Subject: small quadcopter for programming lessons

Hello,

We supply schools with programming courses and want to add a small indoor quadcopter that pupils program themselves. We expect to sell 50,000 a year. It is paid for from school budgets, so it should be a middle-priced product, not a throwaway toy.

Pupils need a camera that takes 1080p stills and can be steered in flight from 30 degrees above the horizon to straight down. For team games the craft needs a laser-tag beam, class 1, that points where the camera looks, and it must notice being hit. It must sense obstacles ahead, behind and on both sides, and hold its place over the floor indoors. The radio should reach across a 30 m sports hall.

Each craft is stored ready to fly in a tray compartment of 210 x 210 mm, 60 mm high. Please keep it under 120 g. It should hover for nine and a half minutes on a charge and be able to carry 10 g of whatever the class has built.

Beginners will fly it into walls. Drifting into a flat wall at 0.7 m/s must not bring the propellers into contact with anything, and clumsy landings on a hard floor are normal. One button on the craft must stop all rotors, whatever the pupil's program is doing.

Teachers must be able to change batteries and propellers without tools. Schools already own Micro-B USB cables, with plug bodies up to 10.6 x 8.5 mm. The craft must charge from these within two hours.

Materials, processes and suppliers are your choice.

Regards

# The design

## What the lesson asks of 100 grams

I aim for 100 g, which leaves room under the 120 g limit. With the 10 g payload the weight is 0.110 × 9.81 = 1.08 N, or 0.27 N a rotor. Three load cases size the structure:

- **Wall:** ½ × 0.110 × 0.7² = 27 mJ, all on one corner.
- **Landing:** I take 10 N on one leg, about nine times the loaded weight.
- **Hover:** 9.5 minutes within a 25 W budget needs 4.0 Wh.

At 50,000 a year, moulds pay for every plastic piece.

## Choices weighed

| Question | Taken | Weighed against | Why the other loses |
|---|---|---|---|
| Propellers | 76 mm | 56 mm | ideal hover power goes with 1/diameter: 36% more |
| Motors | brushed, coreless | brushless | twenty-four power switches instead of four |
| Blade protection | outer arcs of about 120° | full rings | motors must stand 102 mm apart; the craft is then 204 mm wide and fits, but with three times the rim |
| Battery | above the main board | below it | it would cover the floor sensors |
| Tilt drive | servo behind the camera, geared | servo on the tilt axis | adds 12.7 mm to one side of a 13 mm drum, outside the rounded nose |
| Arms | two low struts and a rising one | low struts alone | about 25 MPa on landing, against 4 of direct stress |

## Rotors inside the tray

The motors stand on a rectangle of 88.2 × 92.8 mm. Each is a bought 8.5 × 20 mm motor that drives its propeller directly.

| | Needed | Available |
|---|---|---|
| Torque, hovering | 1.4 mN m | 2.0 rated, 2.3 peak |
| Thrust with payload | 0.27 N | about 0.37 N from a cell at 3.5 V |

The thrust margin is 4 × 0.37 / 1.08 = 1.37. That is enough to climb, but not lively. Full throttle takes the peak torque, so it is for bursts.

Each winding turns 1.9² × 0.52 = 1.9 W into heat in a hover, so the cans run hot; how hot has to be measured, for the sake of glue, nylon and fingers. Moist nylon relaxes, so four crush ribs only centre the can, and glue between them holds it.

The propeller bore is 0.95 mm on a 1.0 mm shaft, tight over its last 2.4 mm only, for a thumb to press home. Pips mark the clockwise propellers and their arms.

## Keeping blades off a flat wall

Each guard is an arc on three bent struts that pass under the blades. In plan, 9 to 10 mm lie between blade tip and rim. I estimate that the rim yields 0.6 mm a newton. Then 27 mJ gives √(2 × 27 / 0.6) = 9.5 N and 5.7 mm. With a gap of 7 mm I would expect a guard to keep about 9 N off the blades, and a hit on one corner alone would be just past its limit. The gap of 9 mm keeps off 9 × 9/7 = 11.6 N, or about 11 N because the struts are 2 mm longer for it and yield a little more. At 0.6 mm a newton, 9 mm would take 15 N; I keep the lower figure until a guard's stiffness is measured. Nose first, two guards share it.

The arcs leave openings of about 70 mm at nose, tail and flanks. A table corner or a finger can reach a blade there. That saves mass and keeps the middle of the camera's picture clear, but the hazard stays open: a bar must close each opening, at the nose bent back between the blades, as a straight one would cross the picture at 30° up. The teacher's guide must also call for safety glasses and show how to reach the stop button from below the blades.

## Arms that take a landing

On the front arm, 10 N at 39 mm gives 390 N mm at the root. The rising strut lies 15 mm above the low ones there, so it carries 26 N on about 6 mm²: 4 MPa, with some local bending on top. This open tripod also needs no slide in the mould. The motor leads lie in a channel under one low strut, nipped by staggered ribs.

Two arches over the battery tie the arm roots across the open bay.

## One cell, slid in from the tail

The pouch cell holds 1.2 Ah × 3.8 V = 4.56 Wh, and 4.0 Wh is 88% of that. It gives 18 A at 15 C, against a peak of 13 A.

The pack slides between rails onto a blade connector. A tooth under it drops into a sprung tongue in the bay floor. Its 31 g sit about 10 mm behind the middle and nearly balance the camera unit in the nose.

## Aiming camera and laser together

Camera and laser share one drum, 20.4 mm across. A sector of a 35-tooth wheel on its hidden edge meets a 27-tooth pinion on the servo. The 120° of tilt take 120 × 35/27 = 156° of the servo's 180°.

Even if the drum's 3 g all sat at its rim, they would ask 0.3 mN m, against 10 rated. The drum clears the floor by about 3 mm at its lowest point. Tooth backlash leaves about half a degree of play in the aim.

The camera's ribbon leaves near the tilt axis through a slot in the drum's back, so tilting only bends it.

## Boards, sensors and the stop

The main board hangs its parts downward, except the battery's connector, and every lead is plugged in from below. A smaller board on the belly cover carries the floor camera, range sensor and barometer. Infrared pairs look ahead and behind, and a range sensor sits behind a window in each flank. A hit receiver sits in the tail. Nose and flanks need one each as well; room for them and their leads has to be found. Each is only 3 mm across, so whether the beam finds one in flight has to be tested.

The button shuts gates ahead of all four motor switches. It needs no program.

The antenna film lies under the canopy's crown, 11.6 mm above the cell.

## Pieces and how they are made

| Piece | Material | Process and what it asks |
|---|---|---|
| Frame | PA6 | injection moulded, four slides; openings lean 3° where the mould halves shut |
| Canopy, belly cover | PC-ABS | injection moulded, walls about 1 mm |
| Guards | PA6-GF30 | injection moulded; stiff in slim struts |
| Propellers | PA6 | injection moulded, gated on the hub so both blades fill alike |
| Feet | TPE | injection moulded |
| Drum halves | ABS | injection moulded, parted at the seam |
| Bracket halves | PA6 | injection moulded; plain bearings for the drum |
| Pinion | acetal | injection moulded |
| Battery tray, lid | PC-ABS V0 | injection moulded, welded ultrasonically |
| Windows, light guide | PC | injection moulded, gated off the optical faces |
| Button | ABS | injection moulded |
| Boards | FR4 | etched, reflowed |
| Thermal pad, barometer foam | silicone, foam | die cut |

Bought: motors, servo, camera, floor camera, video chip, laser, cell, connectors, infrared parts, hit receiver, shield can, antenna, switch and fifteen 1.4 × 4 screws.

## Assembly and repair

The frame is the base. Lamps, flank sensors and motors go in first, then the button, the main board and the finished camera unit from below. The canopy snaps on, the leads are plugged in, and the belly cover closes the hull with four screws. Feet, guards, propellers and battery follow.

Guards, propellers and battery are made to come off without tools, a guard only once its propeller is off. A worn motor is not: it is glued in. With brushed motors, that is the main limit on the craft's life. A clamp that can be opened must replace the glue, and the guard's collar must make room for it; its hold in moist nylon when a propeller is pulled off has to be tested.

## Verdict on the brief

| Target | Verdict |
|---|---|
| 210 × 210 × 60 mm | met: 188 × 193 × 51 |
| Under 120 g | met: 100 g |
| 10 g payload | to be tested; thrust margin 1.37 on a low cell. The canopy still needs a fixing for it |
| 9.5 min hover | to be tested; takes 88% of a new cell, so an aged one will fall short: the cell must grow, or the buyer say when packs are replaced |
| Flat wall at 0.7 m/s | to be tested; a hit on one corner gives 9.5 N, and a guard keeps off about 11. A harder knock can stop a blade |
| Clumsy landings | to be tested; 4 MPa of direct stress in the front arm at 10 N, plus local bending |
| Camera 30° up to 90° down | met, 12° of servo travel spare at each end; at 30° up the front blades may show in the picture's upper corners, which trial pictures must settle |
| 1080p stills, class 1 laser aimed with the camera | stills met by the bought module; the beam runs parallel, 9 mm below the lens. Class 1 isn't shown: the laser is rated at 3 V but fed from 3.3 V, and needs a 15 ohm resistor and a measurement |
| Obstacles, hits, holding place | hits missed: the hit receiver sees only shots from behind; the rest to be tested, sensors fitted |
| 30 m radio | to be tested |
| Stop button | to be tested; the circuit acts without the program |
| Battery without tools | to be tested; about 8 N to pull, besides the contacts, and up to twice that while the nylon is dry |
| Propellers without tools | to be tested; about 45 N of thumb, 80 with the tightest bore of 0.91 mm, more while the nylon is dry; that calls for a closer tolerance or a shorter grip |
| Micro-B plug body | met: the recess is 11 wide, reaches 4.4 above the port's middle and is open below |
| Charge in 2 h | to be tested; 1.2 Ah / 0.9 A = 1.3 h plus the taper, from a 1 A charger. A computer port of 0.5 A takes over two hours; the buyer must be asked which the schools use |
| Middle price | not costed; has to be before release |
| Not a throwaway toy | missed while the motors are glued in |

The model that follows doesn't yet show the added hit receivers, the motor clamp, the bars across the guards' openings and the canopy's fixing for the payload. All four hold up its release and must be settled before the moulds of frame, guards and canopy are cut.

design.py (build123d, millimetres) builds the pieces and their assembly, and ends with product, the parts list, where each made piece names the folder of its shop programs. Its other words: bodies: what moves as one, the first standing still; joins: how the copies of a body hold; joints: a tree, each at 0 in the pose drawn; stops: copies that meet at the end of a range; couples: gears, screws, belts and cables; followers: pushed along until they touch; cables: drawn only; order: each copy with the way it comes from, and how far; show: about six seconds of the product at work; yearly: how many are made in a year; spec: the ratings, loads, sizes and flows of such a product; drives: what moves each axis; tools: tool points with their payload; balances: it walks, flies, swims or balances; tolerances: datums, sizes and fits that matter, by piece. Part 1 of 2:

FILE: design.py
"""Programmable classroom quadcopter, 100 g. The nose points to -y, the left flank to +x."""
from functools import cache
from math import atan2, cos, degrees, hypot, pi, radians, sin, tan, acos

from build123d import *


DRAFT = 0.6  # on deep walls
RIB_DRAFT = 1.0
SHUT = 3  # on the edges of openings, where cavity and core shut on each other
SHELL = 1.0  # wall of covers, drum and bracket
PCB = 0.8
SCREW_D, PILOT, SCREW_CLEAR, HEAD_CLEAR, BOSS_D = 1.4, 1.1, 1.6, 3.1, 3.2  # thread-forming screws

# Rotors
MOTOR_X, MOTOR_Y = 44.1, 46.4
MOTOR_D, MOTOR_L, MOTOR_Z = 8.5, 20, 23.5  # 8520 coreless motor; z of its lower end
SHAFT_D, SHAFT_L = 1.0, 5
HUB_Z, HUB_H, HUB_D, STEM_D = 44, 6.7, 4, 3
HUB_BORE, HUB_GRIP = 0.95, 2.4  # tight at its deep end only, so that a thumb presses it on
HUB_BORE_BAND = (-0.04, 0.02)  # the widest bore still grips when the nylon is moist and warm
# radius, leading edge ahead, trailing edge behind, their heights over the hub's foot, thickness
BLADE = [(1, 1.3, 1.3, 5.2, 3.6, 1.3), (4, 2.2, 2.9, 5.4, 2.5, 1.2), (8, 3.1, 5.7, 5.4, 1.3, 1.0), (12.5, 3.4, 6.6, 5.3, 1.0, 0.9), (18, 3.2, 6, 5.2, 2.3, 0.85),
         (25, 2.8, 4.6, 5.1, 3.5, 0.8), (32, 2.2, 3.2, 5, 4.1, 0.77), (36, 1.7, 2.3, 4.9, 4.3, 0.75), (38, 0.9, 1.3, 4.8, 4.5, 0.7)]
BLADE_EDGE, CAMBER = 0.2, 0.05  # the trailing edge, and the parting's land on the round nose
BLADE_NOSE, BLADE_TAIL, BLADE_WAIST = 0.7, 1.2, 0.62  # length of the nose and of the tapered tail, and the thickness where they begin
PIP_D, PIP_H, PIP_AT = 1.4, 0.3, 13  # a pip marks the clockwise blades and the two arms that take them
# side, end, hand seen from above (1 anticlockwise), blade angle: front left, rear left, rear right, front right
ROTORS = [(1, -1, -1, 35), (1, 1, 1, 138), (-1, 1, -1, 41), (-1, -1, 1, 145)]

# Hull
HULL_HW, NOSE_Y, TAIL_Y, NOSE_R, TAIL_R = 20, -39.5, 37, 12, 14
KEEL_Z, DECK_Z, WALL = 14, 33, 1.1
# height, how far the brow has drawn back, its corner radius, the wall measured level
BROW = [(26.5, 0, 12, 1.1), (29, 0.4, 12.2, 1.2), (31.2, 1.9, 13, 1.5), (DECK_Z, 4.1, 14, 1.6)]
BROW_LAND = 0.6  # the brow's inner lip ends in an upright land
NOTCH_HW, NOTCH_Z = 9.5, 27.8  # the camera's opening
PANEL_Y, ROOT_PAD_Y, ROOT_PAD, PANEL_Z = (-9, 10), (-21, 21), 0.5, 31.6
PILASTER_X, PILASTER_Y, PILASTER_Z = 21.5, (13.4, 16), 27.5  # the upright rib over the rear arm's low strut
WINDOW = [(-6.4, 23), (6.9, 23), (6.9, 30.3), (0.9, 30.3), (-0.2, 27.9), (-6.4, 27.5)]  # y, z
BEVEL = 0.4  # round window and button
USB_Y, USB_W, USB_H, PORT_Z = 3.3, 8, 3, 17.4  # takes a USB Micro-B plug
USB_RECESS_W, USB_RECESS_H, USB_RECESS = 11, 8.9, 0.5  # the port's sunk surround takes the Micro-B overmould of 10.6 x 8.5, to 0.75 from the socket's mouth
BUTTON_Y, BUTTON_D = -4.7, 2.8
SWITCH_TRAVEL, BUTTON_PLAY, BUTTON_FLANGE, BUTTON_RIM = 0.25, 0.3, 0.9, 0.6
BUTTON_TRAVEL = BUTTON_PLAY + SWITCH_TRAVEL
LAMP_D, LAMP_L, LAMP_FLANGE, LAMP_HOLE = 3, 2.85, 1, 3.2  # flat-topped T-1 lamps
NOSE_LAMP_X, NOSE_LAMP_Y, NOSE_LAMP_Z = 11.8, -35.6, 27.3
BEZEL_D, BEZEL_Y = 5, -39.4  # the raised ring round each
TAIL_LAMP_X, TAIL_LAMP_Y, TAIL_LAMP_Z = (-5.6, 9.7, 5.6), 33.9, 17.4  # emitter, hit receiver, receiver
FLOOR_Z, BAY_Z, BAY_TOP, BAY_HW, BAY_Y = 19.6, 20.5, 32.9, 14.2, -18.9  # battery bay
RAIL_T, RAIL_H, LEDGE_X = 0.9, 3.4, 12.1  # rails guide the pack from the mouth to its stop
PORTAL_Y, PORTAL_T, PORTAL_TOP = (-13, 25.2), 1.7, 35.2  # front faces of the two arches that tie the arms' roots across the bay
GATE, GATE_PAD = (0, -12.7), 3  # a pad on the front arch takes the sprue
POCKET_HW, POCKET_X = 7.6, 15.2  # for the flank sensors
HOOK_Y, HOOK_W, HOOK_X, HOOK_Z, HOOK_CATCH, HOOK_PLAY = (-21.6, 13.5), 3, 17.8, 25, 0.5, 0.15
TONGUE_Y, TONGUE_HW, TONGUE_NECK = (24.8, 27.5, 33.2, 35.1), 10.4, 2.6  # the battery detent's root, shoulder, neck and tip
TONGUE_GAP, TONGUE_RIB = 0.7, 1.2  # round it; the rib under its root
CATCH_Y, CATCH_W, CATCH_H, CATCH_LAND = 33.3, 2, 0.9, 0.4  # the pack's tooth, which ends at CATCH_Y
CATCH_IN, CATCH_OUT = 30, 58  # its two ramps
CATCH_BACK = CATCH_Y - CATCH_H / tan(radians(CATCH_OUT))
CATCH_FRONT = CATCH_BACK - CATCH_LAND - CATCH_H / tan(radians(CATCH_IN))
BOARD_SCREWS = [(s * 16.3, y) for y in (-15.9, 21.5) for s in (1, -1)]
BOARD_PEGS, PEG_D = [(-16.4, -6.6), (15.2, 25.4)], 1.2
BELLY_SCREWS = [(s * x, y) for x, y in ((15.6, -22.4), (13.3, 29.6)) for s in (1, -1)]
EAR_X, EAR_Y, EAR_T, BELLY_BOSS_Z = 13.6, -27, 1.2, 15.4
SPUR_X, SPUR_Y, SPUR_Z = 12.4, (-37.2, -35), (15.2, 16.8)  # the bracket's spurs, between frame and belly cover

# Arms and pods
POD_D, POD_TOP, POD_FOOT_Z, LEG_D, LEG_Z, TOE_D, FOOT_H = 11.3, 32.5, 11, 8.4, 9.4, 7, 1.2
SEAT_D, SEAT_L, SEAT_BORE, SEAT_RIBS, POD_FLOOR, FOOT_STEM = 8.4, 8, 8.8, 4, 11.3, 2.6  # crush ribs centre the can, and glue in the 0.04 to 0.14 between them holds it
BARB_Z, BARB_W, BARB, BARB_SLOPE = 22.5, 2, 0.3, 18  # the guard snaps over these, and rides off over their sloped undersides with about 35 N
STRUT_TOP, RISER_W, RISER_H, RISER_Z, WEB = 18.4, 2.6, 2.7, 24.2, 11
CHANNEL_W, CHANNEL_TOP, PLUG_WAY, PINCH, PINCH_AT = 1.5, 17.3, 3.7, 0.4, (15, 29)  # for the motor leads
# by end: root of the rising strut, its top there, its gusset, where the leads' door begins beyond the root; edges of the two low struts across the arm, at the pod and at the root (flank side first)
ARMS = {-1: dict(root=(19.6, -16), top=32.8, gusset=2, door=1.3, pod=(-4.3, -1.4, 1.4, 4.3), hull=(-5.2, -2.2, 3, 6)),
        1: dict(root=(18, 29.7), top=31, gusset=6, door=4.2, pod=(2.6, -0.2, -1.5, -4.6), hull=(13.8, 10.6, -1.8, -5.8))}

# Guards
GUARD_ANGLE, GUARD_SPREAD, RIM_OFFSET = 45, 58, 3
RIM = [(45.3, 45.3), (46.7, 45.3), (48.1, 48.3), (46.7, 48.3)]  # radius, z; 9 from the blade tips at the least
SPOKE_Z, KNEE, KNEE_R, SPOKE_W, SPOKE_H, SPOKE_FLARE, SPOKE_BLEND = 26.1, (39.5, 30.2), 15, 2.3, 2.7, 1, 1.2
COLLAR_Z, COLLAR_TOP, COLLAR_R, COLLAR_PLAY, COLLAR_GAP = 20, 33.3, 6.7, 0.1, 6
LUG_R, LUG_Z, LUG_W, LUG_Y, CHEEK_R = 7.6, 29, 1.8, 5.2, 7.2  # two ears, one each side of the arm

# Covers: z, half width, front, rear, front radius, rear radius
CANOPY = [(DECK_Z, 19.7, -34.9, 35.8, 14, 14), (36, 18.1, -32.7, 33.7, 13, 13), (39, 15.9, -29.8, 31.1, 11.5, 11.3), (41.5, 13.5, -26.6, 28.4, 10, 9.3),
          (43, 11.3, -23, 25.9, 8.5, 7.6), (43.7, 8.4, -17.5, 22.6, 6.5, 5.6)]
CANOPY_ROOM = [(32, 19, -34.3, 35.2, 13.2, 13.2), (35.5, 17.2, -31.8, 32.8, 12.1, 12.1), (38.4, 15.1, -29.1, 30.3, 10.7, 10.5), (40.7, 12.9, -26.1, 27.8, 9.4, 8.7),
               (42.1, 10.9, -22.6, 25.5, 8.1, 7.2), (42.7, 8.3, -17.4, 22.5, 6.4, 5.5)]
BELLY_FLAT, BELLY_RIM, BELLY_NOTCH_Y = (10.6, 10.5, -27, 27.5, 6, 6), 15.1, -30.8
VENT_W, VENT_PITCH, VENT_Y = 1.2, 2.8, ((-19, -11), (15, 25))
LIGHT, LIGHT_D, LIGHT_COLLAR = (0, 11), 2.8, 0.7  # status and charge lights
ANTENNA_W, ANTENNA_Y, ANTENNA_T = 7, (-16, 9), 0.2  # under the canopy's crown, 11 over the cell

# Camera
TILT_Y, TILT_Z, TILT_UP, TILT_DOWN = -41.7, 17, 30, 90
DRUM_R, DRUM_HW, TRUNNION_D, TRUNNION_END, TRUNNION_PLAY = 10.2, 6.5, 3, 9.1, 0.05
LENS_V, LENS_BOSS_R, LENS_FACE, LASER_V, LASER_BOSS_R, LASER_FACE = 2, 4, 11.2, -7, 3, 9.8
CAMERA_W, CAMERA_U, BARREL_D, LASER_D, LASER_L = 6.5, (-7.1, -3.6), 5.5, 4, 7
DRUM_SCREW, DRUM_PIN = (1.9, 5.3), (-2.4, 7.8)
RIBBON_W, FLOW_RIBBON_W, RIBBON_PLAY = 7.2, 4.2, 0.3  # ribbons of 23 and 13 ways at 0.3 pitch; free at each edge in the drum's slot
MODULE, SECTOR_TEETH, PINION_TEETH, BACKLASH, MESH_ANGLE, TOOTH_W = 0.5, 35, 27, 0.04, 15, 1.7
TILT_MID = (TILT_DOWN - TILT_UP) / 2  # the camera looks so far down when the servo is centred, with the flat of its shaft square to its case
SERVO_TURN = TILT_MID * SECTOR_TEETH / PINION_TEETH  # the shaft stands so far off its centre when the camera looks ahead
TIMING_D, TIMING_R = 1, (5.6, 4.4)  # holes in drum and pinion for the jig's two pins: in line, the servo is centred
CENTRES = MODULE * (SECTOR_TEETH + PINION_TEETH) / 2
SERVO_U, SERVO_V = CENTRES * cos(radians(MESH_ANGLE)), CENTRES * sin(radians(MESH_ANGLE))
SERVO_T, SERVO_L, SERVO_X, SPLINE_D, SPLINE_FLAT, SPLINE_END = 8, 15.5, (-3.2, 9.5), 3, 1.1, -5.7  # 2 g servo
SERVO_PLAY, SERVO_BITE = 0.15, 0.04  # in its pocket; of the crush ribs that clamp it
PINION_FACE = -DRUM_HW - 0.1
FORK_X, FORK_R, FORK_HUB_X = (6.8, 9.3), 4.7, 10.3
BAR, BAR_R = (8, 11.9), 2.5  # the bracket's cross bar, from the tilt axis

# Battery
CELL_W, CELL_T, CELL_Y, CELL_ROOM = 25, 9.4, (-13, 35), 0.8  # pouch 942548; the room takes 0.1 of tape and 0.7 of swelling, and 0.5 is free at each flank and 1 at the rear end
PACK_HW, PACK_Y, PACK_WALL, PACK_R = 14, (-18.8, 37), 1, (1.7, 3.5)
PACK_FILLET = 0.5  # between floor and walls; the outside is rounded with one wall more
PACK_H = CELL_T + CELL_ROOM + 2 * PACK_WALL
PACK_SPLIT = BAY_Z + PACK_H / 2
LIP_T, LIP_H, LIP_PLAY = 0.4, 0.4, 0.05  # the tray's inner lip locates the lid and keeps the weld's flash from the pouch
RIDGE_W, RIDGE_H = 0.4, 0.3  # the energy director, outside the lip
GRIP_HW, GRIP_L, GRIP_T = 6, 4, 1.2  # the tab that the pack is pulled out by
TAB_X = 9
PCM_Y, PCM_T, PCM_W, PCM_H = -14.6, 1.0, 25.6, 9.9
PLUG_X, PLUG_W, PLUG_H, PLUG_PITCH, PLUG_LEG_Y, PLUG_HOLE = 8.2, 7.4, 4, 2.4, -16.9, 1.3
PLUG_LEGS, PLUG_ANCHORS = [(k * PLUG_PITCH, PLUG_LEG_Y) for k in (-1, 0, 1)], [(k * PLUG_PITCH, -14.6) for k in (-1, 1)]  # the anchors take the push of the pack

# Boards
BOARD_Z, BOARD_HW, BOARD_Y = 19.4, 18.3, (BAY_Y, 27.6)  # BOARD_Z: its bare upper face; the parts hang below
PARTS_Z = BOARD_Z - PCB
SWITCH_EDGE, LEAD_X, LEAD_Y = 17.1, 15.2, (8.9, 12.9)  # notches for the switch, and for the leads and plugs that come down beside the pack
PROCESSOR, PROCESSOR_W, PROCESSOR_H, PAD_T, CORNER_R = (-0.9, 19.7), 7, 0.85, 1, 0.5  # the pad is squeezed to 0.8
SHIELD, SHIELD_W, SHIELD_H, SHIELD_T, SHIELD_FOOT = (0, 20.6), 12.8, 1.8, 0.15, 1
BAROMETER, FOAM_W, FOAM_T = (4.2, -4.3), 5.2, 3  # on the flow board, away from all that runs warm; its lid squeezes the foam to 2.3
FLOW_Z, FLOW_HW, FLOW_Y, FLOW_SCREW_X, FLOW_EYE, RANGE_EYE = 15.7, 9.5, (-7, 7.4), 7.2, (-0.5, 3.9), (6.3, 4.4)
MOTOR_SOCKET_X, MOTOR_SOCKET_Y, PLUG_Z = 13, {-1: -11.3, 1: 15.8}, 16.5  # every plug is pressed straight in from below; PLUG_Z: where the sensors' leads leave theirs
CAMERA_SOCKET, SERVO_SOCKET, FLOW_SOCKET, ANTENNA_SOCKET = (0, -16.3), (3.4, -10.3), (-2.8, -4.6), (9.6, 24.9)
FLANK_SOCKET, NOSE_SOCKET, TAIL_SOCKET, WAY_PITCH = (10.4, 10.7), (-14, 5.8), (-11.2, 25.3), 0.8
USB_X, USB_EDGE = 15.35, 17.9  # the socket, and the edge that its flared mouth overhangs
FLANK_W, FLANK_H, FLANK_STAND, PANE_H = 14.6, 10, 1.5, DECK_Z - BAY_Z - 0.1
FLANK_PADS, FLANK_PAD_Z = (4, 2, 0, -2, -4), 3.2


def lean(height, angle=DRAFT):
    return abs(height) * tan(radians(angle))


def polar(r, angle, centre=(0, 0)):
    return (centre[0] + r * cos(radians(angle)), centre[1] + r * sin(radians(angle)))


def outline(z, hw, y0, y1, r0, r1):
    """A level outline with round corners, r0 in front and r1 behind."""
    edges, corners = [], [((hw - r0, y0 + r0), r0, -90), ((hw - r1, y1 - r1), r1, 0), ((r1 - hw, y1 - r1), r1, 90), ((r0 - hw, y0 + r0), r0, 180)]
    for (c, r, a), (c2, r2, a2) in zip(corners, corners[1:] + corners[:1]):
        edges.append(Edge.make_three_point_arc(*[(*polar(r, a + k, c), z) for k in (0, 45, 90)]))
        edges.append(Edge.make_line((*polar(r, a + 90, c), z), (*polar(r2, a2, c2), z)))
    return Wire(edges)


def skin(rows):
    return Solid.make_loft([outline(*row) for row in rows], ruled=len(rows) == 2)


def inset(row, by, z=None):
    return (row[0] if z is None else z, row[1] - by, row[2] + by, row[3] - by, row[4] - by, row[5] - by)


def prism(points, z0, z1, draft=0.0):
    """A polygon that has its size at z0 and leans in by the draft toward z1."""
    pairs = list(zip(points, points[1:] + points[:1]))
    way = 1 if sum(a[0] * b[1] - a[1] * b[0] for a, b in pairs) > 0 else -1
    normals = [Vector(a[1] - b[1], b[0] - a[0]).normalized() * way for a, b in pairs]
    foot = Wire.make_polygon([(*p, z0) for p in points])
    if not draft:
        return Solid.extrude(Face(foot), (0, 0, z1 - z0))
    top = [Vector(*p, z1) + (m + n) * (lean(z1 - z0, draft) / (1 + m.dot(n))) for p, m, n in zip(points, normals[-1:] + normals, normals)]
    return Solid.make_loft([foot, Wire.make_polygon(top)], ruled=True)


def block(x0, x1, y0, y1, z0, z1, draft=0.0):
    return prism([(x0, y0), (x1, y0), (x1, y1), (x0, y1)], z0, z1, draft)


def turned(points, at=(0, 0)):
    """A profile of (radius, z), revolved about an upright axis."""
    return Solid.revolve(Face(Wire.make_polygon([(r, 0, z) for r, z in points])), 360, Axis.Z).translate((*at, 0))


def post(at, d, z0, z1, draft=0.0):
    return turned([(0, z0), (d / 2, z0), (d / 2 - lean(z1 - z0, draft), z1), (0, z1)], at)


def pilot(at, z0, z1):
    """The cored hole for a thread-forming screw that enters at z0, with its lead-in."""
    way = 1 if z1 > z0 else -1
    return turned([(0, z0), (SCREW_D / 2 + 0.1, z0), (PILOT / 2, z0 + 0.3 * way), (PILOT / 2, z1), (0, z1)], at)


ACROSS = Location(Plane.YZ)  # x, y, z of a feature become the product's y, z, x
ALONG = Location(Plane.XZ)  # x, y, z of a feature become the product's x, z, -y


def both(shapes):
    return [*shapes, *(s.mirror(Plane.YZ) for s in shapes)]


# ---------------------------------------------------------------- frame
def hull_row(z, back=0, r=NOSE_R, wall=0):
    t = lean(z - KEEL_Z)
    side = WALL * bool(wall)
    return (z, HULL_HW - t - side, NOSE_Y + t + back + wall, TAIL_Y - t - side, r - t - side, TAIL_R - t - side)


def hull(inner=False):
    low = skin([hull_row(KEEL_Z, wall=WALL * inner), hull_row(BROW[0][0], wall=WALL * inner)])
    if not inner:
        return low.fuse(skin([hull_row(z, back, r) for z, back, r, _ in BROW]))
    lip = hull_row(DECK_Z - BROW_LAND, *BROW[-1][1:])
    return low.fuse(skin([*(hull_row(*row) for row in BROW[:-1]), lip]), skin([lip, hull_row(*BROW[-1])]))


def over_floor():
    return block(-30, 30, BAY_Y, TAIL_Y + 5, FLOOR_Z, DECK_Z + 1, -SHUT)


def bay_room():
    """The room over the floor, which opens upward."""
    low = inset(hull_row(DECK_Z), WALL - 0.05, BAY_Z)
    low = (*low[:2], NOSE_Y, *low[3:])
    return skin([low, inset(low, -lean(DECK_Z + 1 - BAY_Z), DECK_Z + 1)]) & over_floor()


def lower_room():
    """The room under the floor and in the nose, which opens downward."""
    return hull(True) - over_floor()


def under_arch():
    """The room under the front arch, from wall to wall, which widens toward the floor."""
    return block(-30, 30, PORTAL_Y[0] - 0.1, PORTAL_Y[0] + PORTAL_T + 0.2, BAY_TOP, FLOOR_Z, -SHUT)


def over_catch():
    """The room over the ledge of a front catch."""
    return block(HOOK_X - 1, HULL_HW, HOOK_Y[0] - HOOK_W / 2 - 0.3, BAY_Y + 1, HOOK_Z, DECK_Z + 1, -SHUT)


def floor_openings():
    """Openings through the floor: for the battery's plug, under the front arch, and under the rear catches, where the flank sensors' plugs pass."""
    wall, hw = hull_row(KEEL_Z, wall=WALL)[1], BAY_HW + lean(BAY_TOP - KEEL_Z)
    plug = block(-LEDGE_X, LEDGE_X, BAY_Y - 2, PORTAL_Y[0] + PORTAL_T, FLOOR_Z - 0.5, BAY_TOP, SHUT)
    arch = under_arch() & block(-hw, hw, BAY_Y, 0, KEEL_Z, BAY_TOP, DRAFT)
    catch = block(LEAD_X, HULL_HW, LEAD_Y[0], HOOK_Y[1] + HOOK_W / 2 + 0.7, FLOOR_Z, HOOK_Z, SHUT) & block(0, wall, 0, TAIL_Y, KEEL_Z, HOOK_Z, DRAFT)
    return [plug.fuse(arch), *both([catch])]


def portal(y, shoulder):
    """An arch over the pack, which keeps it down; its shoulders follow the canopy."""
    wall = hull_row(DECK_Z)[1] - 0.9
    half = [(wall, BAY_Z), (wall, DECK_Z), (shoulder[0], DECK_Z), (shoulder[1], PORTAL_TOP)]
    return prism(half + [(-x, z) for x, z in half[::-1]], -y - 3, -y + 1).moved(ALONG) & block(-30, 30, y - 0.15, y + PORTAL_T + 0.1, BAY_Z, PORTAL_TOP, DRAFT)


def tongue_outline(grow=0.0):
    """The sprung tongue in the bay's floor. It tapers, so that it bends evenly, and lies wholly inside the hull."""
    half = [(TONGUE_HW + grow, TONGUE_Y[0]), (TONGUE_HW + grow, TONGUE_Y[1] + grow / 2), (TONGUE_NECK + grow, TONGUE_Y[2] + grow / 2), (TONGUE_NECK + grow, TONGUE_Y[3] + grow)]
    return prism(half + [(-x, y) for x, y in half[::-1]], FLOOR_Z, BAY_Z)


def detent_slots():
    """What frees the tongue from the floor, and the eye that the pack's tooth drops into."""
    eye = block(-CATCH_W / 2 - 0.3, CATCH_W / 2 + 0.3, CATCH_FRONT - 0.2, CATCH_Y, FLOOR_Z, BAY_Z)
    return [tongue_outline(TONGUE_GAP) - tongue_outline(), eye.fillet(0.5, eye.edges().filter_by(Axis.Z))]


FINGER = [(LEDGE_X, BAY_Y + 1), (LEDGE_X, BAY_Y - 2.4), (11.2, BAY_Y - 3.3), (11.2, EAR_Y - 1), (12.4, EAR_Y - 2), (14.6, EAR_Y - 2), (15.4, EAR_Y - 1.2), (15.4, EAR_Y + 1.8), (17.4, -23.6),
          (17.4, BAY_Y + 1)]  # the floor beside the servo


def over_finger():
    return prism(FINGER, BAY_Z, DECK_Z + 1, -SHUT)


def arm_place(end):
    """The left arm's own axes: origin under the motor, x toward the hull. Also its length."""
    dx, dy = ARMS[end]["root"][0] - MOTOR_X, ARMS[end]["root"][1] - end * MOTOR_Y
    return Location((MOTOR_X, end * MOTOR_Y, 0), degrees(atan2(dy, dx))), hypot(dx, dy)


def arm_edge(end, k, s):
    a, b = ARMS[end]["pod"][k], ARMS[end]["hull"][k]
    return (s, a + (b - a) * s / arm_place(end)[1])


def channel_point(end, s):
    """The middle of the lead channel, under the strut on the flank's side."""
    return (s, (arm_edge(end, 0, s)[1] + arm_edge(end, 1, s)[1]) / 2)


def riser_top(end, s):
    return RISER_Z + (ARMS[end]["top"] - RISER_Z) * (s - 5) / (arm_place(end)[1] - 5)


def arm_features(end):
    """The left arm: its two low struts as one plate, its rising strut, and the hollows that open downward."""
    place, length = arm_place(end)
    top, far = ARMS[end]["top"], length + 9
    rise = lambda s: riser_top(end, s)
    plate = prism([arm_edge(end, 0, 0), arm_edge(end, 0, far), arm_edge(end, 3, far), arm_edge(end, 3, 0)], KEEL_Z, STRUT_TOP, RIB_DRAFT)
    blade = block(0, length + 3, -RISER_W / 2, RISER_W / 2, KEEL_Z, DECK_Z, DRAFT)
    side = lambda points: prism(points, -3, 3).moved(ALONG)
    riser = blade & side([(4, KEEL_Z), (4, rise(4)), (length, top), (length + 3, top), (length + 3, KEEL_Z)])
    heel = length - ARMS[end]["gusset"]
    soffit = [(s, rise(s) - RISER_H) for s in (WEB + lean(rise(WEB) - RISER_H - KEEL_Z, SHUT), heel)]  # the rising strut's underside
    knee = STRUT_TOP + 3.5
    window = side([(WEB, KEEL_Z), *soffit, (heel + lean(soffit[1][1] - knee, SHUT), knee), (length - 1, STRUT_TOP), (length - 0.8, KEEL_Z)])
    gap = prism([arm_edge(end, 1, WEB), arm_edge(end, 1, far), arm_edge(end, 2, far), arm_edge(end, 2, WEB)], KEEL_Z, STRUT_TOP, RIB_DRAFT)
    wall = lambda side, s, pinch=0: (s, channel_point(end, s)[1] + side * (CHANNEL_W / 2 - pinch))
    pinched = lambda side: [wall(side, 8), *[wall(side, at + 1.5 * side + ds, pinch) for at in PINCH_AT for ds, pinch in ((-0.8, 0), (-0.3, PINCH), (0.3, PINCH), (0.8, 0))], wall(side, far)]
    channel = prism(pinched(-1) + pinched(1)[::-1], KEEL_Z, CHANNEL_TOP, RIB_DRAFT)  # staggered ribs nip the leads
    edges = sorted((arm_edge(end, 0, 6)[1], arm_edge(end, 3, 6)[1]))
    web = block(POD_D / 2 + 0.2, WEB - 1.1, edges[0] + 0.85, edges[1] - 0.85, KEEL_Z, CHANNEL_TOP, RIB_DRAFT)
    lintel = SEAT_BORE / 2 - lean(POD_TOP - CHANNEL_TOP) - 0.03
    sill = lintel - lean(CHANNEL_TOP - POD_FLOOR, SHUT)
    plug_way = block(2.5, 6.9, -PLUG_WAY / 2, PLUG_WAY / 2, CHANNEL_TOP, FOOT_H + 2, -SHUT)
    plug_way -= turned([(0, 0), (sill - lean(POD_FLOOR), 0), (sill, POD_FLOOR), (lintel, CHANNEL_TOP), (0, CHANNEL_TOP)])
    a, b = ((place * Location((*channel_point(end, s), 0))).position for s in (length + ARMS[end]["door"], far))
    door = prism([(a.X, a.Y), (b.X, b.Y), (b.X - 1, b.Y), (b.X - 1, a.Y)], KEEL_Z, CHANNEL_TOP, RIB_DRAFT)  # through the wall, facing the motor's socket
    placed = {name: shape.moved(place) for name, shape in dict(plate=plate, riser=riser, window=window, gap=gap, channel=channel, web=web, plug_way=plug_way).items()}
    return {**placed, "door": door}


def pod_radius(z):
    return POD_D / 2 - lean(z - KEEL_Z, RIB_DRAFT)


def pod_room(end):
    """The bore for the motor, with its lead-in, and the hollow of the leg."""
    r = SEAT_BORE / 2
    room = turned([(0, FOOT_H + 1), (TOE_D / 2 - 1, FOOT_H + 1), (LEG_D / 2 - 1.1, POD_FLOOR), (r - lean(POD_TOP - POD_FLOOR), POD_FLOOR), (r, POD_TOP - 0.3), (r + 0.15, POD_TOP), (0, POD_TOP)])
    return room.moved(arm_place(end)[0])


def seat_ribs(end):
    """Narrow crush ribs that centre the can, on steps that stop it."""
    r, out, top = SEAT_D / 2, SEAT_BORE / 2 + 0.3, POD_TOP - 0.4
    lead_in = prism([(r, MOTOR_Z), (out, MOTOR_Z), (out, top), (SEAT_BORE / 2 + 0.1, top), (r, MOTOR_Z + SEAT_L)], -1, 1).moved(ALONG)
    crush = prism([(r - 0.1, -0.2), (out, -0.75), (out, 0.75), (r - 0.1, 0.2)], MOTOR_Z, top, DRAFT) & lead_in
    step = prism([(r - 0.7, -0.5), (out, -1.05), (out, 1.05), (r - 0.7, 0.5)], POD_FLOOR, MOTOR_Z, DRAFT)
    return [rib.moved(arm_place(end)[0] * Rotation(0, 0, 360 * (k + 0.5) / SEAT_RIBS)) for k in range(SEAT_RIBS) for rib in (crush, step)]


def barb_places(end):
    return [Location((MOTOR_X, end * MOTOR_Y, 0), end * GUARD_ANGLE + turn) for turn in (90, -90)]


def barb_underside(r):
    return BARB_Z - (pod_radius(BARB_Z) + BARB + COLLAR_PLAY - r) / tan(radians(BARB_SLOPE))


def barb_reliefs(end):
    """A shallow flat under each barb, which lets the core reach it."""
    r, hw = pod_radius(BARB_Z), BARB_W / 2 + 0.03
    relief = block(0, r + 2, -hw, hw, BARB_Z, POD_FOOT_Z, -SHUT) & block(r - 0.2, r + 4, -3, 3, POD_FOOT_Z, BARB_Z, DRAFT)
    return [relief.moved(place) for place in barb_places(end)]


def frame_side_holes(reach=HULL_HW + 2):
    """What each of the four slides forms."""
    face = hull_row(WINDOW[2][1])[1] - BEVEL
    window = prism(WINDOW, HULL_HW - 2, reach).fuse(prism(WINDOW, face, face + 1, -35)).moved(ACROSS)
    usb = block(USB_Y - USB_W / 2, USB_Y + USB_W / 2, PORT_Z - USB_H / 2, PORT_Z + USB_H / 2, HULL_HW - 2, reach)
    usb = usb.fillet(0.8, usb.edges().filter_by(Axis.Z))
    sunk = hull_row(PORT_Z)[1] - USB_RECESS
    surround = block(USB_Y - USB_RECESS_W / 2, USB_Y + USB_RECESS_W / 2, KEEL_Z - 2, PORT_Z + USB_RECESS_H / 2, sunk, HULL_HW + 0.1, -20)
    surround = surround.fuse(Solid.extrude(surround.faces().sort_by(Axis.Z)[-1], (0, 0, reach - HULL_HW))).moved(ACROSS) & block(0, reach, -30, 30, KEEL_Z, DECK_Z)
    r = BUTTON_D / 2 + 0.1
    button = turned([(0, HULL_HW - 2), (r, HULL_HW - 2), (r, HULL_HW - BEVEL), (r + BEVEL, HULL_HW), (r + BEVEL, reach), (0, reach)], (BUTTON_Y, PORT_Z))
    nose = [post((s * NOSE_LAMP_X, NOSE_LAMP_Z), LAMP_HOLE, -NOSE_LAMP_Y - 0.5, reach + 20, -DRAFT).moved(ALONG) for s in (1, -1)]
    start = PORTAL_Y[1] - 0.3
    mouth = [block(-BAY_HW, BAY_HW, BAY_Z, top, -start, -reach - 24, -DRAFT) for top in (BAY_TOP, DECK_Z + 0.3)]
    mouth[1] &= block(-20, 20, 0, 40, -start - PORTAL_T - 1, -reach - 24)  # behind the arch it is open to the canopy's rim
    notch = block(-CATCH_W / 2 - 0.6, CATCH_W / 2 + 0.6, BAY_Z - CATCH_H - 0.3, BAY_Z, -TONGUE_Y[3] - 0.3, -reach - 24, -DRAFT)  # lets the pack's tooth in
    tail = [post((x, TAIL_LAMP_Z), LAMP_HOLE, 0.3 - TAIL_LAMP_Y, -reach - 24) for x in TAIL_LAMP_X]
    return {"+X": [window, usb.moved(ACROSS), surround, button.moved(ACROSS)], "-X": [window.mirror(Plane.YZ)], "-Y": nose,
            "+Y": [s.moved(ALONG) for s in (notch, *mouth, *tail)]}


def floor_pilots():
    """The holes that run up into the bosses on the floor."""
    return [pilot(at, BOARD_Z, BAY_Z + 2.9) for at in BOARD_SCREWS] + [pilot((s * EAR_X, EAR_Y), FLOOR_Z, BAY_Z + 2.7) for s in (1, -1)]


def arm_pips():
    """On the rising struts of the clockwise motors' arms."""
    pips = []
    for side, end, hand, _ in ROTORS:
        place, z = arm_place(end)[0], riser_top(end, PIP_AT)
        pip = post((PIP_AT, 0), PIP_D, z - 0.6, z + 0.2 + PIP_H, 5).moved(place)
        pips += [pip if side > 0 else pip.mirror(Plane.YZ)] * (hand < 0)
    return pips


def nose_notch():
    return [block(-hw, hw, NOSE_Y - 2, NOSE_Y + 5, KEEL_Z, z, DRAFT) for hw, z in ((NOTCH_HW + 0.15, NOTCH_Z), (FORK_HUB_X + 0.3, TILT_Z + FORK_R))]


@cache
def make_frame():
    outer, arms = hull(), {end: arm_features(end) for end in ARMS}
    with BuildPart() as left_arms:
        for end, arm in arms.items():
            add(arm["plate"] - arm["gap"])
            add(arm["riser"] - arm["window"])
            # pod and leg
            add(turned([(0, FOOT_H), (TOE_D / 2, FOOT_H), (LEG_D / 2, LEG_Z), (POD_D / 2 - 0.3, POD_FOOT_Z), (POD_D / 2, KEEL_Z), (pod_radius(POD_TOP), POD_TOP - 0.3),
                        (pod_radius(POD_TOP) - 0.2, POD_TOP), (0, POD_TOP)], (MOTOR_X, end * MOTOR_Y)))
            add([pod_room(end), post((MOTOR_X, end * MOTOR_Y), FOOT_STEM, 0, FOOT_H + 2), *barb_reliefs(end)], mode=Mode.SUBTRACT)
            add(seat_ribs(end))
            r = pod_radius(BARB_Z)
            tip = r + BARB + COLLAR_PLAY
            barb = prism([(r - 0.4, barb_underside(r - 0.4)), (tip, BARB_Z), (tip, BARB_Z + 0.5), (r - 0.4, BARB_Z + 3.5)], -BARB_W / 2, BARB_W / 2).moved(ALONG)
            add([barb.moved(place) for place in barb_places(end)])
        # the flank is thicker where the arms take root
        for y0, y1 in ((ROOT_PAD_Y[0], PANEL_Y[0]), (PANEL_Y[1], ROOT_PAD_Y[1])):
            add(prism([(HULL_HW - 0.8, y0), (HULL_HW + ROOT_PAD, y0 + 1), (HULL_HW + ROOT_PAD, y1 - 1), (HULL_HW - 0.8, y1)], KEEL_Z, PANEL_Z, DRAFT))
        pilaster = prism([(HULL_HW, PILASTER_Y[0] - 0.6), (PILASTER_X, PILASTER_Y[0]), (PILASTER_X, PILASTER_Y[1]), (HULL_HW, PILASTER_Y[1] + 0.6)], KEEL_Z, PILASTER_Z + 2, DRAFT)
        add(pilaster & prism([(HULL_HW - 1, KEEL_Z), (PILASTER_X + 1, KEEL_Z), (PILASTER_X + 1, PILASTER_Z - 2), (HULL_HW - 1, PILASTER_Z + 2)], -30, 0).moved(ALONG))
    with BuildPart() as frame:
        add(outer)
        add(both(left_arms.part.solids()))
        add([lower_room(), bay_room(), *nose_notch()], mode=Mode.SUBTRACT)
        add(both([arm[name] for arm in arms.values() for name in ("channel", "door", "web", "plug_way")]), mode=Mode.SUBTRACT)
        wall = hull_row(DECK_Z)[1] - 0.5
        inside = [prism(FINGER, FLOOR_Z, BAY_Z), post((EAR_X, EAR_Y), BOSS_D, BAY_Z, BAY_Z + 3.4, RIB_DRAFT),
                  block(LEDGE_X + 0.05, BAY_HW + RAIL_T, BAY_Y - 1.1, BAY_Y, BAY_Z, PACK_SPLIT, RIB_DRAFT)]  # servo floor, bracket boss and battery stop
        for x, y in BOARD_SCREWS[::2]:  # board bosses, tied to rail and wall, and the pads that the board is screwed against
            inside += [post((x, y), BOSS_D, BAY_Z, BAY_Z + 3.8, RIB_DRAFT), block(BAY_HW + 0.4, wall, y - 0.5, y + 0.5, BAY_Z, BAY_Z + RAIL_H - 0.2, RIB_DRAFT), post((x, y), BOSS_D, FLOOR_Z, BOARD_Z)]
        # the rail, which rises to the deck behind the rear arch and so boxes in the rear arm's root
        inside += [block(BAY_HW, BAY_HW + RAIL_T, BAY_Y - 0.5, PORTAL_Y[1] + 0.5, BAY_Z, BAY_Z + RAIL_H, DRAFT),
                   prism([(BAY_HW - 0.3, PORTAL_Y[1] + 0.5), (BAY_HW + 1.2, PORTAL_Y[1] + 0.5), (BAY_HW + 1.2, 32.8), (BAY_HW - 0.3, 33.9)], BAY_Z, DECK_Z, DRAFT)]
        inside += [post(at, BOSS_D, FLOOR_Z, BELLY_BOSS_Z, RIB_DRAFT) for at in BELLY_SCREWS[::2]]
        for s in (1, -1):  # the pocket of the flank sensor
            inside.append(prism([(wall, s * POCKET_HW), (POCKET_X, s * POCKET_HW), (POCKET_X, s * (POCKET_HW - 1.4)), (BAY_HW, s * (POCKET_HW - 1.4)), (BAY_HW, s * (POCKET_HW + 1)),
                                 (wall, s * (POCKET_HW + 1))], BAY_Z, BAY_Z + 8, DRAFT))
        # the canopy's catches, and the tapered flange where the rail runs up the front arch
        catch = lambda y, hw: block(HOOK_X + 0.1, wall, y - hw, y + hw, HOOK_Z, DECK_Z, RIB_DRAFT)
        inside += [(catch(HOOK_Y[0], HOOK_W) & over_catch()) - over_floor(), catch(HOOK_Y[1], HOOK_W / 2 + 0.3),
                   under_arch() & block(BAY_HW - 0.5, BAY_HW + RAIL_T, BAY_Y, 0, BAY_Z, BAY_TOP, DRAFT)]
        # the wall under the rear catch leans the other way, with the core that forms it
        inside.append(block(wall - 0.8, wall, LEAD_Y[0] + 0.3, HOOK_Y[1] + HOOK_W / 2 + 0.3, BAY_Z, HOOK_Z))
        # in the nose: the lamp's seat, the rib over the bracket's spur, and the ribs that tie the bracket's boss to the wall
        in_wall = skin([inset(hull_row(z, back, r), 0.5) for z, back, r, _ in [(KEEL_Z + 9, 0, NOSE_R, 0), *BROW]]).fuse(skin([inset(hull_row(z), 0.5) for z in (KEEL_Z, KEEL_Z + 9)]))
        inside += [shape & in_wall for shape in (block(NOSE_LAMP_X - 2.1, NOSE_LAMP_X + 2.3, NOSE_Y, NOSE_LAMP_Y, NOSE_LAMP_Z + 6, NOSE_LAMP_Z - 2.3, DRAFT),
                                                 block(SPUR_X - 1.1, SPUR_X, NOSE_Y, NOSE_LAMP_Y - 0.2, NOSE_LAMP_Z - 2.2, SPUR_Z[1] + 0.1, DRAFT),
                                                 block(EAR_X + 1.4, HULL_HW, EAR_Y - 0.6, EAR_Y + 0.6, DECK_Z, FLOOR_Z, DRAFT) - over_finger())]
        inside.append(block(EAR_X + 1, EAR_X + 2.4, EAR_Y - 0.42, EAR_Y + 0.42, BAY_Z, BAY_Z + 3.2, DRAFT))
        add(both(inside))
        add([portal(PORTAL_Y[0], (18.2, 17)), portal(PORTAL_Y[1], (17, 15.2)), post(GATE, GATE_PAD, BAY_TOP, PORTAL_TOP, RIB_DRAFT)])
        add([turned([(0, FLOOR_Z), (PEG_D / 2, FLOOR_Z), (PEG_D / 2, PARTS_Z), (PEG_D / 2 - 0.3, PARTS_Z - 0.4), (0, PARTS_Z - 0.4)], at) for at in BOARD_PEGS])
        neck = TONGUE_NECK + TONGUE_GAP
        for x0, x1 in ((min(TAIL_LAMP_X) - 2.5, -neck), (neck, max(TAIL_LAMP_X) + 2.5)):  # seats that keep the tail's lamps flush
            add(block(x0, x1, TAIL_LAMP_Y, TAIL_Y, FLOOR_Z, BELLY_RIM + 0.2, DRAFT) & in_wall)
        add([block(-TONGUE_HW - 2, TONGUE_HW + 2, TONGUE_Y[0] - TONGUE_RIB, TONGUE_Y[0], FLOOR_Z, BOARD_Z), *arm_pips()])  # the tongue's root bears on the board
        add(floor_openings() + detent_slots(), mode=Mode.SUBTRACT)
        with BuildSketch(Plane.XY.offset(FLOOR_Z)):
            with Locations((0, 6)):  # lightening and air to the cell
                with GridLocations(13.6, 12.6, 2, 2):
                    RectangleRounded(11, 10.2, 1.5)
        extrude(amount=BAY_Z - FLOOR_Z, mode=Mode.SUBTRACT)
        bezel = post((NOSE_LAMP_X, NOSE_LAMP_Z), BEZEL_D, -NOSE_LAMP_Y, -BEZEL_Y, RIB_DRAFT).moved(ALONG) & block(NOTCH_HW + 0.05, HULL_HW, NOSE_Y, 0, KEEL_Z, DECK_Z)
        add(both([bezel - in_wall]))
        add([hole for holes in frame_side_holes().values() for hole in holes], mode=Mode.SUBTRACT)
        add(floor_pilots() + [pilot(at, BELLY_BOSS_Z, FLOOR_Z - 0.4) for at in BELLY_SCREWS], mode=Mode.SUBTRACT)
    return frame.part


def make_foot():
    """A soft pad whose barbed stem is pushed through the leg's floor."""
    with BuildPart() as foot:
        with BuildSketch(Plane.XZ) as section:
            r = FOOT_STEM / 2 - 0.02
            Polygon((0, 0), (TOE_D / 2 - 0.2, 0), (TOE_D / 2 - 0.05, FOOT_H), (r, FOOT_H), (r, FOOT_H + 1), (r + 0.33, FOOT_H + 1.05), (r + 0.33, FOOT_H + 1.4), (r - 0.4, FOOT_H + 2.6),
                    (0, FOOT_H + 2.6), align=None)
            fillet(section.vertices().group_by(Axis.Y)[0].sort_by(Axis.X)[-1], 0.7)
        revolve(axis=Axis.Z)
    return foot.part


# ---------------------------------------------------------------- guards and propellers
def spoke_path(shift=0.0):
    """The middle line of a guard's strut in its own upright plane; radii count from the rim's centre."""
    with BuildLine(Plane.XZ) as path:
        FilletPolyline((-shift + 5.9, SPOKE_Z + 0.4), KNEE, (RIM[0][0], RIM[0][1] + 0.1), radius=KNEE_R)
    return path.wire().translate((shift, 0, 0))


def spoke_section(h, w, at, way):
    """A rectangle with well-rounded corners."""
    plane = Plane(at, x_dir=way.cross(Vector(0, 1, 0)), z_dir=way)
    ring = [polar(1.15 if k % 2 else 1, 45 * k) for k in range(8)]
    return Wire([Edge.make_spline([plane.from_local_coords((x * h / 2, y * w / 2)) for x, y in ring], periodic=True, parameters=list(range(9)))])


def spoke(angle):
    shift = RIM_OFFSET * cos(radians(angle)) - 0.07 * bool(angle)
    path, sections = spoke_path(shift), []
    for k in range(13):
        t = k / 12
        more = SPOKE_FLARE * max(1 - 2.5 * t, 0) - max(t - 0.75, 0) * 3.2  # deeper at the root, slimmer at the rim
        blend = SPOKE_BLEND * (k == 12 and not angle)  # the middle strut spreads into the rim
        sections.append(spoke_section(SPOKE_H + more, SPOKE_W + 0.6 * more + blend, path @ t, path % t))
    end = path @ 1 + Vector(0.9, 0, 1.2 if angle else 1.8)
    sections.append(spoke_section(0.9, 0.8, end, path % 1))
    return Solid.make_loft(sections).rotate(Axis.Z, angle)


def collar_room():
    """The collar's bore with its lead-in, and the gap that straddles the arm."""
    r = lambda z: pod_radius(z) + COLLAR_PLAY
    bore = turned([(0, COLLAR_Z), (r(COLLAR_Z) + 0.2, COLLAR_Z), (r(COLLAR_Z), COLLAR_Z + 0.6), (r(POD_TOP), POD_TOP), (MOTOR_D / 2 + 0.3, POD_TOP), (MOTOR_D / 2 + 0.3, COLLAR_TOP), (0, COLLAR_TOP)])
    return [bore, block(-LUG_R - 1, -3, -COLLAR_GAP / 2 - 0.15, COLLAR_GAP / 2 + 0.15, COLLAR_Z, LUG_Z, RIB_DRAFT)]


def collar_grooves():
    """Open from above, with mouths that widen upward; their sloped floors catch under the pod's barbs."""
    reach, r = pod_radius(BARB_Z) + BARB + COLLAR_PLAY + 0.1, pod_radius(BARB_Z) - 0.2
    floor = [(r, barb_underside(r) - 0.05), (reach + 0.3, barb_underside(reach + 0.3) - 0.05), (reach + 0.3, COLLAR_TOP)]
    wedge = prism(floor + [(-y, z) for y, z in floor[::-1]], -3, 3).moved(ACROSS)
    sections = []
    for z in (COLLAR_Z, COLLAR_TOP):
        back, mouth = BARB_W / 2 + 0.1 + lean(z - COLLAR_Z), BARB_W / 2 + 0.12 + lean(z - COLLAR_Z, SHUT)
        corners = [(mouth, ((pod_radius(z) + COLLAR_PLAY + 0.05) ** 2 - mouth ** 2) ** 0.5), (back, reach + lean(z - COLLAR_Z))]
        half = corners + [(-x, y) for x, y in corners[::-1]]
        sections.append(Wire.make_polygon([(s * x, s * y, z) for s in (1, -1) for x, y in half]))
    return [Solid.make_loft(sections, ruled=True) & wedge]

@cache
def make_guard():
    with BuildPart() as guard:
        with BuildSketch(Plane.XZ) as rim:
            Polygon(*RIM, align=None)
            fillet(rim.vertices(), 0.4)
        half, section = GUARD_SPREAD + 1.6, rim.sketch.face()  # seen from the rim's own centre
        arc = Solid.revolve(section, 2 * half, Axis.Z).rotate(Axis.Z, -half)
        heel = (RIM[0][0], 0, RIM[0][1])
        ends = [Solid.make_loft([section.outer_wire().scale(size, about=heel).rotate(Axis.Z, s * (half + on)) for on, size in ((0, 1), (1.3, 0.9), (2.3, 0.62))]) for s in (1, -1)]
        add([shape.translate((RIM_OFFSET, 0, 0)) for shape in (arc, *ends)])
        add([spoke(angle) for angle in (-GUARD_SPREAD, 0, GUARD_SPREAD)])
        waist = (SPOKE_Z - 0.6, SPOKE_Z + 1.4)
        add(turned([(0, COLLAR_Z), (COLLAR_R - 0.25, COLLAR_Z), (COLLAR_R, waist[0]), (COLLAR_R, waist[1]), (COLLAR_R - 0.12, COLLAR_TOP - 0.3), (COLLAR_R - 0.4, COLLAR_TOP), (0, COLLAR_TOP)]))
        for s in (1, -1):  # cheeks over the grooves
            add(turned([(0, COLLAR_Z + 0.3), (1.6, COLLAR_Z + 0.3), (2.35, BARB_Z - 0.8), (2.6, waist[0]), (2.6, waist[1]), (2.5, COLLAR_TOP), (0, COLLAR_TOP)], (0, s * (CHEEK_R - 2.5))))
            ear = block(-LUG_R, -1, s * LUG_Y - LUG_W / 2, s * LUG_Y + LUG_W / 2, LUG_Z, COLLAR_TOP, RIB_DRAFT)  # for a thumb
            add(ear.fillet(1.2, [ear.edges().group_by(Axis.Z)[-1].sort_by(Axis.X)[0]]))
        add(block(-LUG_R, -5, -LUG_W / 2, LUG_W / 2, LUG_Z, LUG_Z + 1.3, RIB_DRAFT))  # a pad between the ears takes the gate
        add(collar_room() + collar_grooves(), mode=Mode.SUBTRACT)
    return guard.part


def camber_line(row, hand, t):
    """A point of the blade's middle line, from the leading edge (t = 0) to the trailing edge."""
    r, lead, trail, z_lead, z_trail, _ = row
    return Vector(r, hand * (lead - t * (lead + trail)), z_lead + t * (z_trail - z_lead) + 4 * CAMBER * (lead + trail) * t * (1 - t))


def blade_section(row, hand):
    """A cambered aerofoil: round at the nose, thin at the trailing edge."""
    chord = hypot(row[1] + row[2], row[3] - row[4])
    nose, tail, stretch = min(BLADE_NOSE / chord, 0.18), min(BLADE_TAIL / chord, 0.33), chord / (row[1] + row[2])
    steps = [(0, BLADE_EDGE), (nose / 4, (BLADE_EDGE + BLADE_WAIST) / 2 + 0.02), (nose, BLADE_WAIST), (0.35, row[5]), ((1.35 - tail) / 2, (3 * row[5] + BLADE_WAIST) / 4),
             (1 - tail, BLADE_WAIST), (1, BLADE_EDGE)]
    up, down = ([camber_line(row, hand, t) + Vector(0, 0, s * stretch * thick / 2) for t, thick in steps] for s in (1, -1))
    spline = lambda points: Edge.make_spline(points, parameters=[t ** 0.5 for t, _ in steps])
    return Wire([spline(up), Edge.make_line(up[-1], down[-1]), spline(down), Edge.make_line(down[0], up[0])])


def hub_bore():
    deep, guide = MOTOR_Z + MOTOR_L + SHAFT_L - HUB_Z, SHAFT_D / 2 + 0.005
    return turned([(0, 0), (guide + 0.25, 0), (guide, 0.3), (guide, deep - HUB_GRIP - 0.3), (HUB_BORE / 2, deep - HUB_GRIP), (HUB_BORE / 2, deep), (0, deep)])


def propeller(hand):
    blade = Solid.make_loft([blade_section(row, hand) for row in BLADE])
    with BuildPart() as prop:
        with BuildSketch(Plane.XZ) as hub:
            Polygon((0, 0), (STEM_D / 2, 0), (STEM_D / 2 + 0.1, 2), (HUB_D / 2, 2.8), (HUB_D / 2, 5.7), (HUB_D / 2 - 0.05, HUB_H), (0, HUB_H), align=None)
            fillet(hub.vertices().group_by(Axis.Y)[-1].sort_by(Axis.X)[-1], 0.6)
        revolve(axis=Axis.Z)
        add([blade, blade.rotate(Axis.Z, 180)])
        if hand < 0:
            x, y, z = camber_line(BLADE[2], hand, 0.33)
            add([post((s * x, s * y), PIP_D, z, z + BLADE[2][5] / 2 + PIP_H + 0.1, 5) for s in (1, -1)])
        add(hub_bore(), mode=Mode.SUBTRACT)
    return prop.part


def make_propeller_cw():
    return propeller(-1)


def make_propeller_ccw():
    return propeller(1)


def make_motor_can():
    """Can, magnet, two sintered bushes and the brush cap of an 8520 motor."""
    with BuildPart() as can:
        Cylinder(MOTOR_D / 2, MOTOR_L, align=(Align.CENTER, Align.CENTER, Align.MIN))
        fillet(can.edges().sort_by(Axis.Z)[-1], 0.4)
        chamfer(can.edges().sort_by(Axis.Z)[0], 0.15)
        add(turned([(0, 2), (3.85, 2), (3.85, 18.2), (3.25, 18.2), (3.25, 3.6), (SHAFT_D / 2 + 0.02, 3.6), (SHAFT_D / 2 + 0.02, MOTOR_L), (0, MOTOR_L)]), mode=Mode.SUBTRACT)  # air gap
    return can.part


def make_motor_rotor():
    """Shaft, commutator disc and the hollow winding."""
    with BuildPart() as rotor:
        with BuildSketch(Plane.XZ):
            Polygon((0, 2.05), (3.7, 2.05), (3.7, 18), (3.4, 18), (3.4, 3.5), (SHAFT_D / 2, 3.5), (SHAFT_D / 2, MOTOR_L + SHAFT_L - 0.15), (SHAFT_D / 2 - 0.15, MOTOR_L + SHAFT_L),
                    (0, MOTOR_L + SHAFT_L), align=None)
        revolve(axis=Axis.Z)
    return rotor.part


# ---------------------------------------------------------------- covers
def canopy_fittings():
    """Four hooks, which let go when the flanks are squeezed, and tabs that centre it in the frame."""
    root = DECK_Z + 3.2
    hook = [(HOOK_X - 1.15, root), (HOOK_X - 1, HOOK_Z - 1.8), (HOOK_X + 0.05, HOOK_Z - 1.8), (HOOK_X + HOOK_CATCH + 0.1, HOOK_Z - 0.5), (HOOK_X + HOOK_CATCH + 0.1, HOOK_Z - HOOK_PLAY),
            (HOOK_X, HOOK_Z - HOOK_PLAY), (HOOK_X, DECK_Z), (HOOK_X + 1, DECK_Z), (HOOK_X - 0.7, root)]
    hooks = [prism(hook, -y - 3, -y + 3).moved(ALONG) & block(10, 25, y - HOOK_W / 2 - 0.1, y + HOOK_W / 2 + 0.1, root, HOOK_Z - 2, DRAFT) for y in HOOK_Y]
    front = hull_row(DECK_Z, *BROW[-1][1:])[2] + 0.1
    tab = block(-4, 4, front, front + 1.2, DECK_Z + 1.9, DECK_Z - 1, RIB_DRAFT)
    y = PORTAL_Y[0] - 0.1  # ribs that stand against the front arch
    rib = prism([(15.6, DECK_Z + 0.3), (18.9, DECK_Z + 0.3), (17.4, 36), (15.5, 38.4)], -y - 1, -y + 2).moved(ALONG) & block(10, 25, y - 1.3, y, 39, DECK_Z, DRAFT)
    return [*both([*hooks, rib]), tab]


@cache
def make_canopy():
    with BuildPart() as canopy:
        add(skin(CANOPY))
        add(skin(CANOPY_ROOM), mode=Mode.SUBTRACT)
        add(canopy_fittings())
    return canopy.part


def make_antenna():
    """A printed dipole on self-adhesive film."""
    with BuildPart() as antenna:
        add(block(-ANTENNA_W / 2, ANTENNA_W / 2, *ANTENNA_Y, 0, -ANTENNA_T))
    return antenna.part


BELLY_RIM_ROW = inset(hull_row(KEEL_Z), WALL + 0.15)


def belly_recesses():
    return [post(at, HEAD_CLEAR + 0.15, BELLY_FLAT[0], BELLY_BOSS_Z - SHELL, RIB_DRAFT) for at in BELLY_SCREWS]


def flow_pilots():
    return [pilot((s * FLOW_SCREW_X, 0), FLOW_Z - PCB, BELLY_FLAT[0] + 0.6) for s in (1, -1)]


def belly_room():
    rim = BELLY_RIM_ROW
    dish = skin([inset(BELLY_FLAT, 0.2, BELLY_FLAT[0] + SHELL), inset(rim, SHELL, BELLY_RIM - 0.3)])
    return dish.fuse(skin([inset(rim, SHELL, BELLY_RIM - 0.3), inset(rim, SHELL - 0.02, BELLY_RIM + 1)]))


@cache
def make_belly():
    """The vented cover under the main board."""
    rim, low = BELLY_RIM_ROW, BELLY_FLAT[0]
    with BuildPart() as belly:
        add([skin([BELLY_FLAT, rim]), skin([rim, inset(rim, 0.03, BELLY_RIM)])])
        add(belly_room(), mode=Mode.SUBTRACT)
        add([post(at, HEAD_CLEAR + 1.9, low, BELLY_BOSS_Z, RIB_DRAFT) & skin([inset(BELLY_FLAT, 0.1, low + 0.4), inset(rim, 0.1, KEEL_Z + 0.4)]).fuse(skin([inset(rim, 0.1, KEEL_Z + 0.4), inset(rim, 0.2, KEEL_Z + 3)]))
             for at in BELLY_SCREWS])
        add([post((s * FLOW_SCREW_X, 0), BOSS_D, low + 0.5, FLOW_Z - PCB, RIB_DRAFT) for s in (1, -1)])
        add(belly_recesses() + [post(at, SCREW_CLEAR, low, BELLY_BOSS_Z) for at in BELLY_SCREWS] + flow_pilots(), mode=Mode.SUBTRACT)
        with BuildSketch(Plane.XY.offset(low)):
            for y0, y1 in VENT_Y:
                with Locations((0, (y0 + y1) / 2)):
                    with GridLocations(VENT_PITCH, 1, 6, 1):
                        SlotOverall(y1 - y0, VENT_W, rotation=90)
            with Locations(FLOW_EYE):
                Circle(2.7)
            with Locations(RANGE_EYE):
                RectangleRounded(5.6, 4.4, 1)
            with Locations(LIGHT):
                Circle(LIGHT_D / 2)
        extrude(amount=SHELL + 0.2, mode=Mode.SUBTRACT)
        add(block(-FORK_HUB_X - 0.3, FORK_HUB_X + 0.3, NOSE_Y, BELLY_NOTCH_Y, low, BELLY_BOSS_Z), mode=Mode.SUBTRACT)
    return belly.part


def make_light_guide():
    """Leads the status and charge lights down through the belly cover."""
    low, r = BELLY_FLAT[0], LIGHT_D / 2
    with BuildPart() as guide:
        with BuildSketch(Plane.XZ):
            Polygon((0, low), (r - 0.2, low), (r - 0.07, low + 0.2), (r - 0.07, low + SHELL), (r + LIGHT_COLLAR, low + SHELL), (r + LIGHT_COLLAR, low + SHELL + 1), (r + 0.1, low + SHELL + 1),
                    (r, PARTS_Z - 1.3), (0, PARTS_Z - 1.3), align=None)
        revolve(axis=Axis.Z)
    return guide.part


def make_button():
    """Stands on its flange; z runs out through the flank."""
    with BuildPart() as button:
        Cylinder(BUTTON_D / 2 + BUTTON_RIM, BUTTON_FLANGE, align=(Align.CENTER, Align.CENTER, Align.MIN))  # flange
        Cylinder(BUTTON_D / 2, BUTTON_FLANGE + WALL + BUTTON_TRAVEL + 0.3, align=(Align.CENTER, Align.CENTER, Align.MIN))
        chamfer(button.edges().sort_by(Axis.Z)[-1], 0.3)
    return button.part


def make_flank_window():
    """Infrared-passing pane, with two legs that carry the sensor board; y is up, z runs inward."""
    with BuildPart() as window:
        Box(2 * POCKET_HW - 0.2, PANE_H, SHELL, align=(Align.CENTER, Align.MIN, Align.MIN))
        add([block(s * (POCKET_HW - 0.6) - 0.5, s * (POCKET_HW - 0.6) + 0.5, 0, FLANK_H, SHELL, SHELL + FLANK_STAND) for s in (1, -1)])
    return window.part


# ---------------------------------------------------------------- camera unit: built about the tilt axis, x rearward, y up, z to the left
def gear_outline(teeth, first):
    """An involute wheel with a tooth's middle at the angle first."""
    pitch = MODULE * teeth / 2
    base, root, tip = pitch * cos(radians(20)), pitch - 1.25 * MODULE, pitch + MODULE
    involute = lambda r: tan(acos(min(base / r, 1))) - acos(min(base / r, 1))
    half = lambda r: degrees((pi * MODULE / 2 - BACKLASH) / (2 * pitch) + involute(pitch) - involute(r))
    edges = []
    for k in range(teeth):
        a = first + 360 * k / teeth
        rising, falling = ([polar(r, a + s * half(r)) for r in (root, pitch, tip)] for s in (-1, 1))
        edges += [Edge.make_three_point_arc(*rising), Edge.make_line(rising[-1], falling[-1]), Edge.make_three_point_arc(*falling[::-1]),
                  Edge.make_line(falling[0], polar(root, a + 360 / teeth - half(root)))]
    return Face(Wire(edges))


def fan(a0, a1, z0, z1, draft=0.0, r=16):
    return prism([(0, 0), *[polar(r, a0 + (a1 - a0) * k / 4) for k in range(5)]], z0, z1, draft)


def forward(shape):
    """Turns a feature's z to the front of the camera, and its y up."""
    return shape.rotate(Axis.Y, -90)


def drum_rooms(side):
    """The hollow of a drum half, with the seats of camera and laser and the ribbon's slot."""
    deep = DRUM_HW - SHELL
    rooms = [post((0, 0), 2 * (DRUM_R - SHELL), 0, side * (deep - TOOTH_W * (side < 0)), RIB_DRAFT)]
    if side < 0:
        rooms.append(post((0, 0), MODULE * (SECTOR_TEETH - 2.5) - 2 * SHELL, 0, -deep, RIB_DRAFT))
    rooms = [room.fillet(0.4, [room.edges().filter_by(GeomType.CIRCLE).sort_by(Axis.Z)[-1 if side > 0 else 0]]) for room in rooms]
    lens = turned([(0, 6), (BARREL_D / 2 + 0.06, 6), (BARREL_D / 2 + 0.06, LENS_FACE - 1), (2, LENS_FACE - 1), (2.5, LENS_FACE), (0, LENS_FACE + 0.5)], (0, LENS_V))
    laser = turned([(0, 1.5), (LASER_D / 2 + 0.06, 1.5), (LASER_D / 2 + 0.06, LASER_FACE - 1), (1.1, LASER_FACE - 1), (1.4, LASER_FACE), (0, LASER_FACE + 0.3)], (0, LASER_V))
    return rooms + [forward(lens), forward(laser), fan(-TILT_DOWN - 7, TILT_UP + 4, side * (RIBBON_W / 2 + RIBBON_PLAY), 0, -SHUT)]
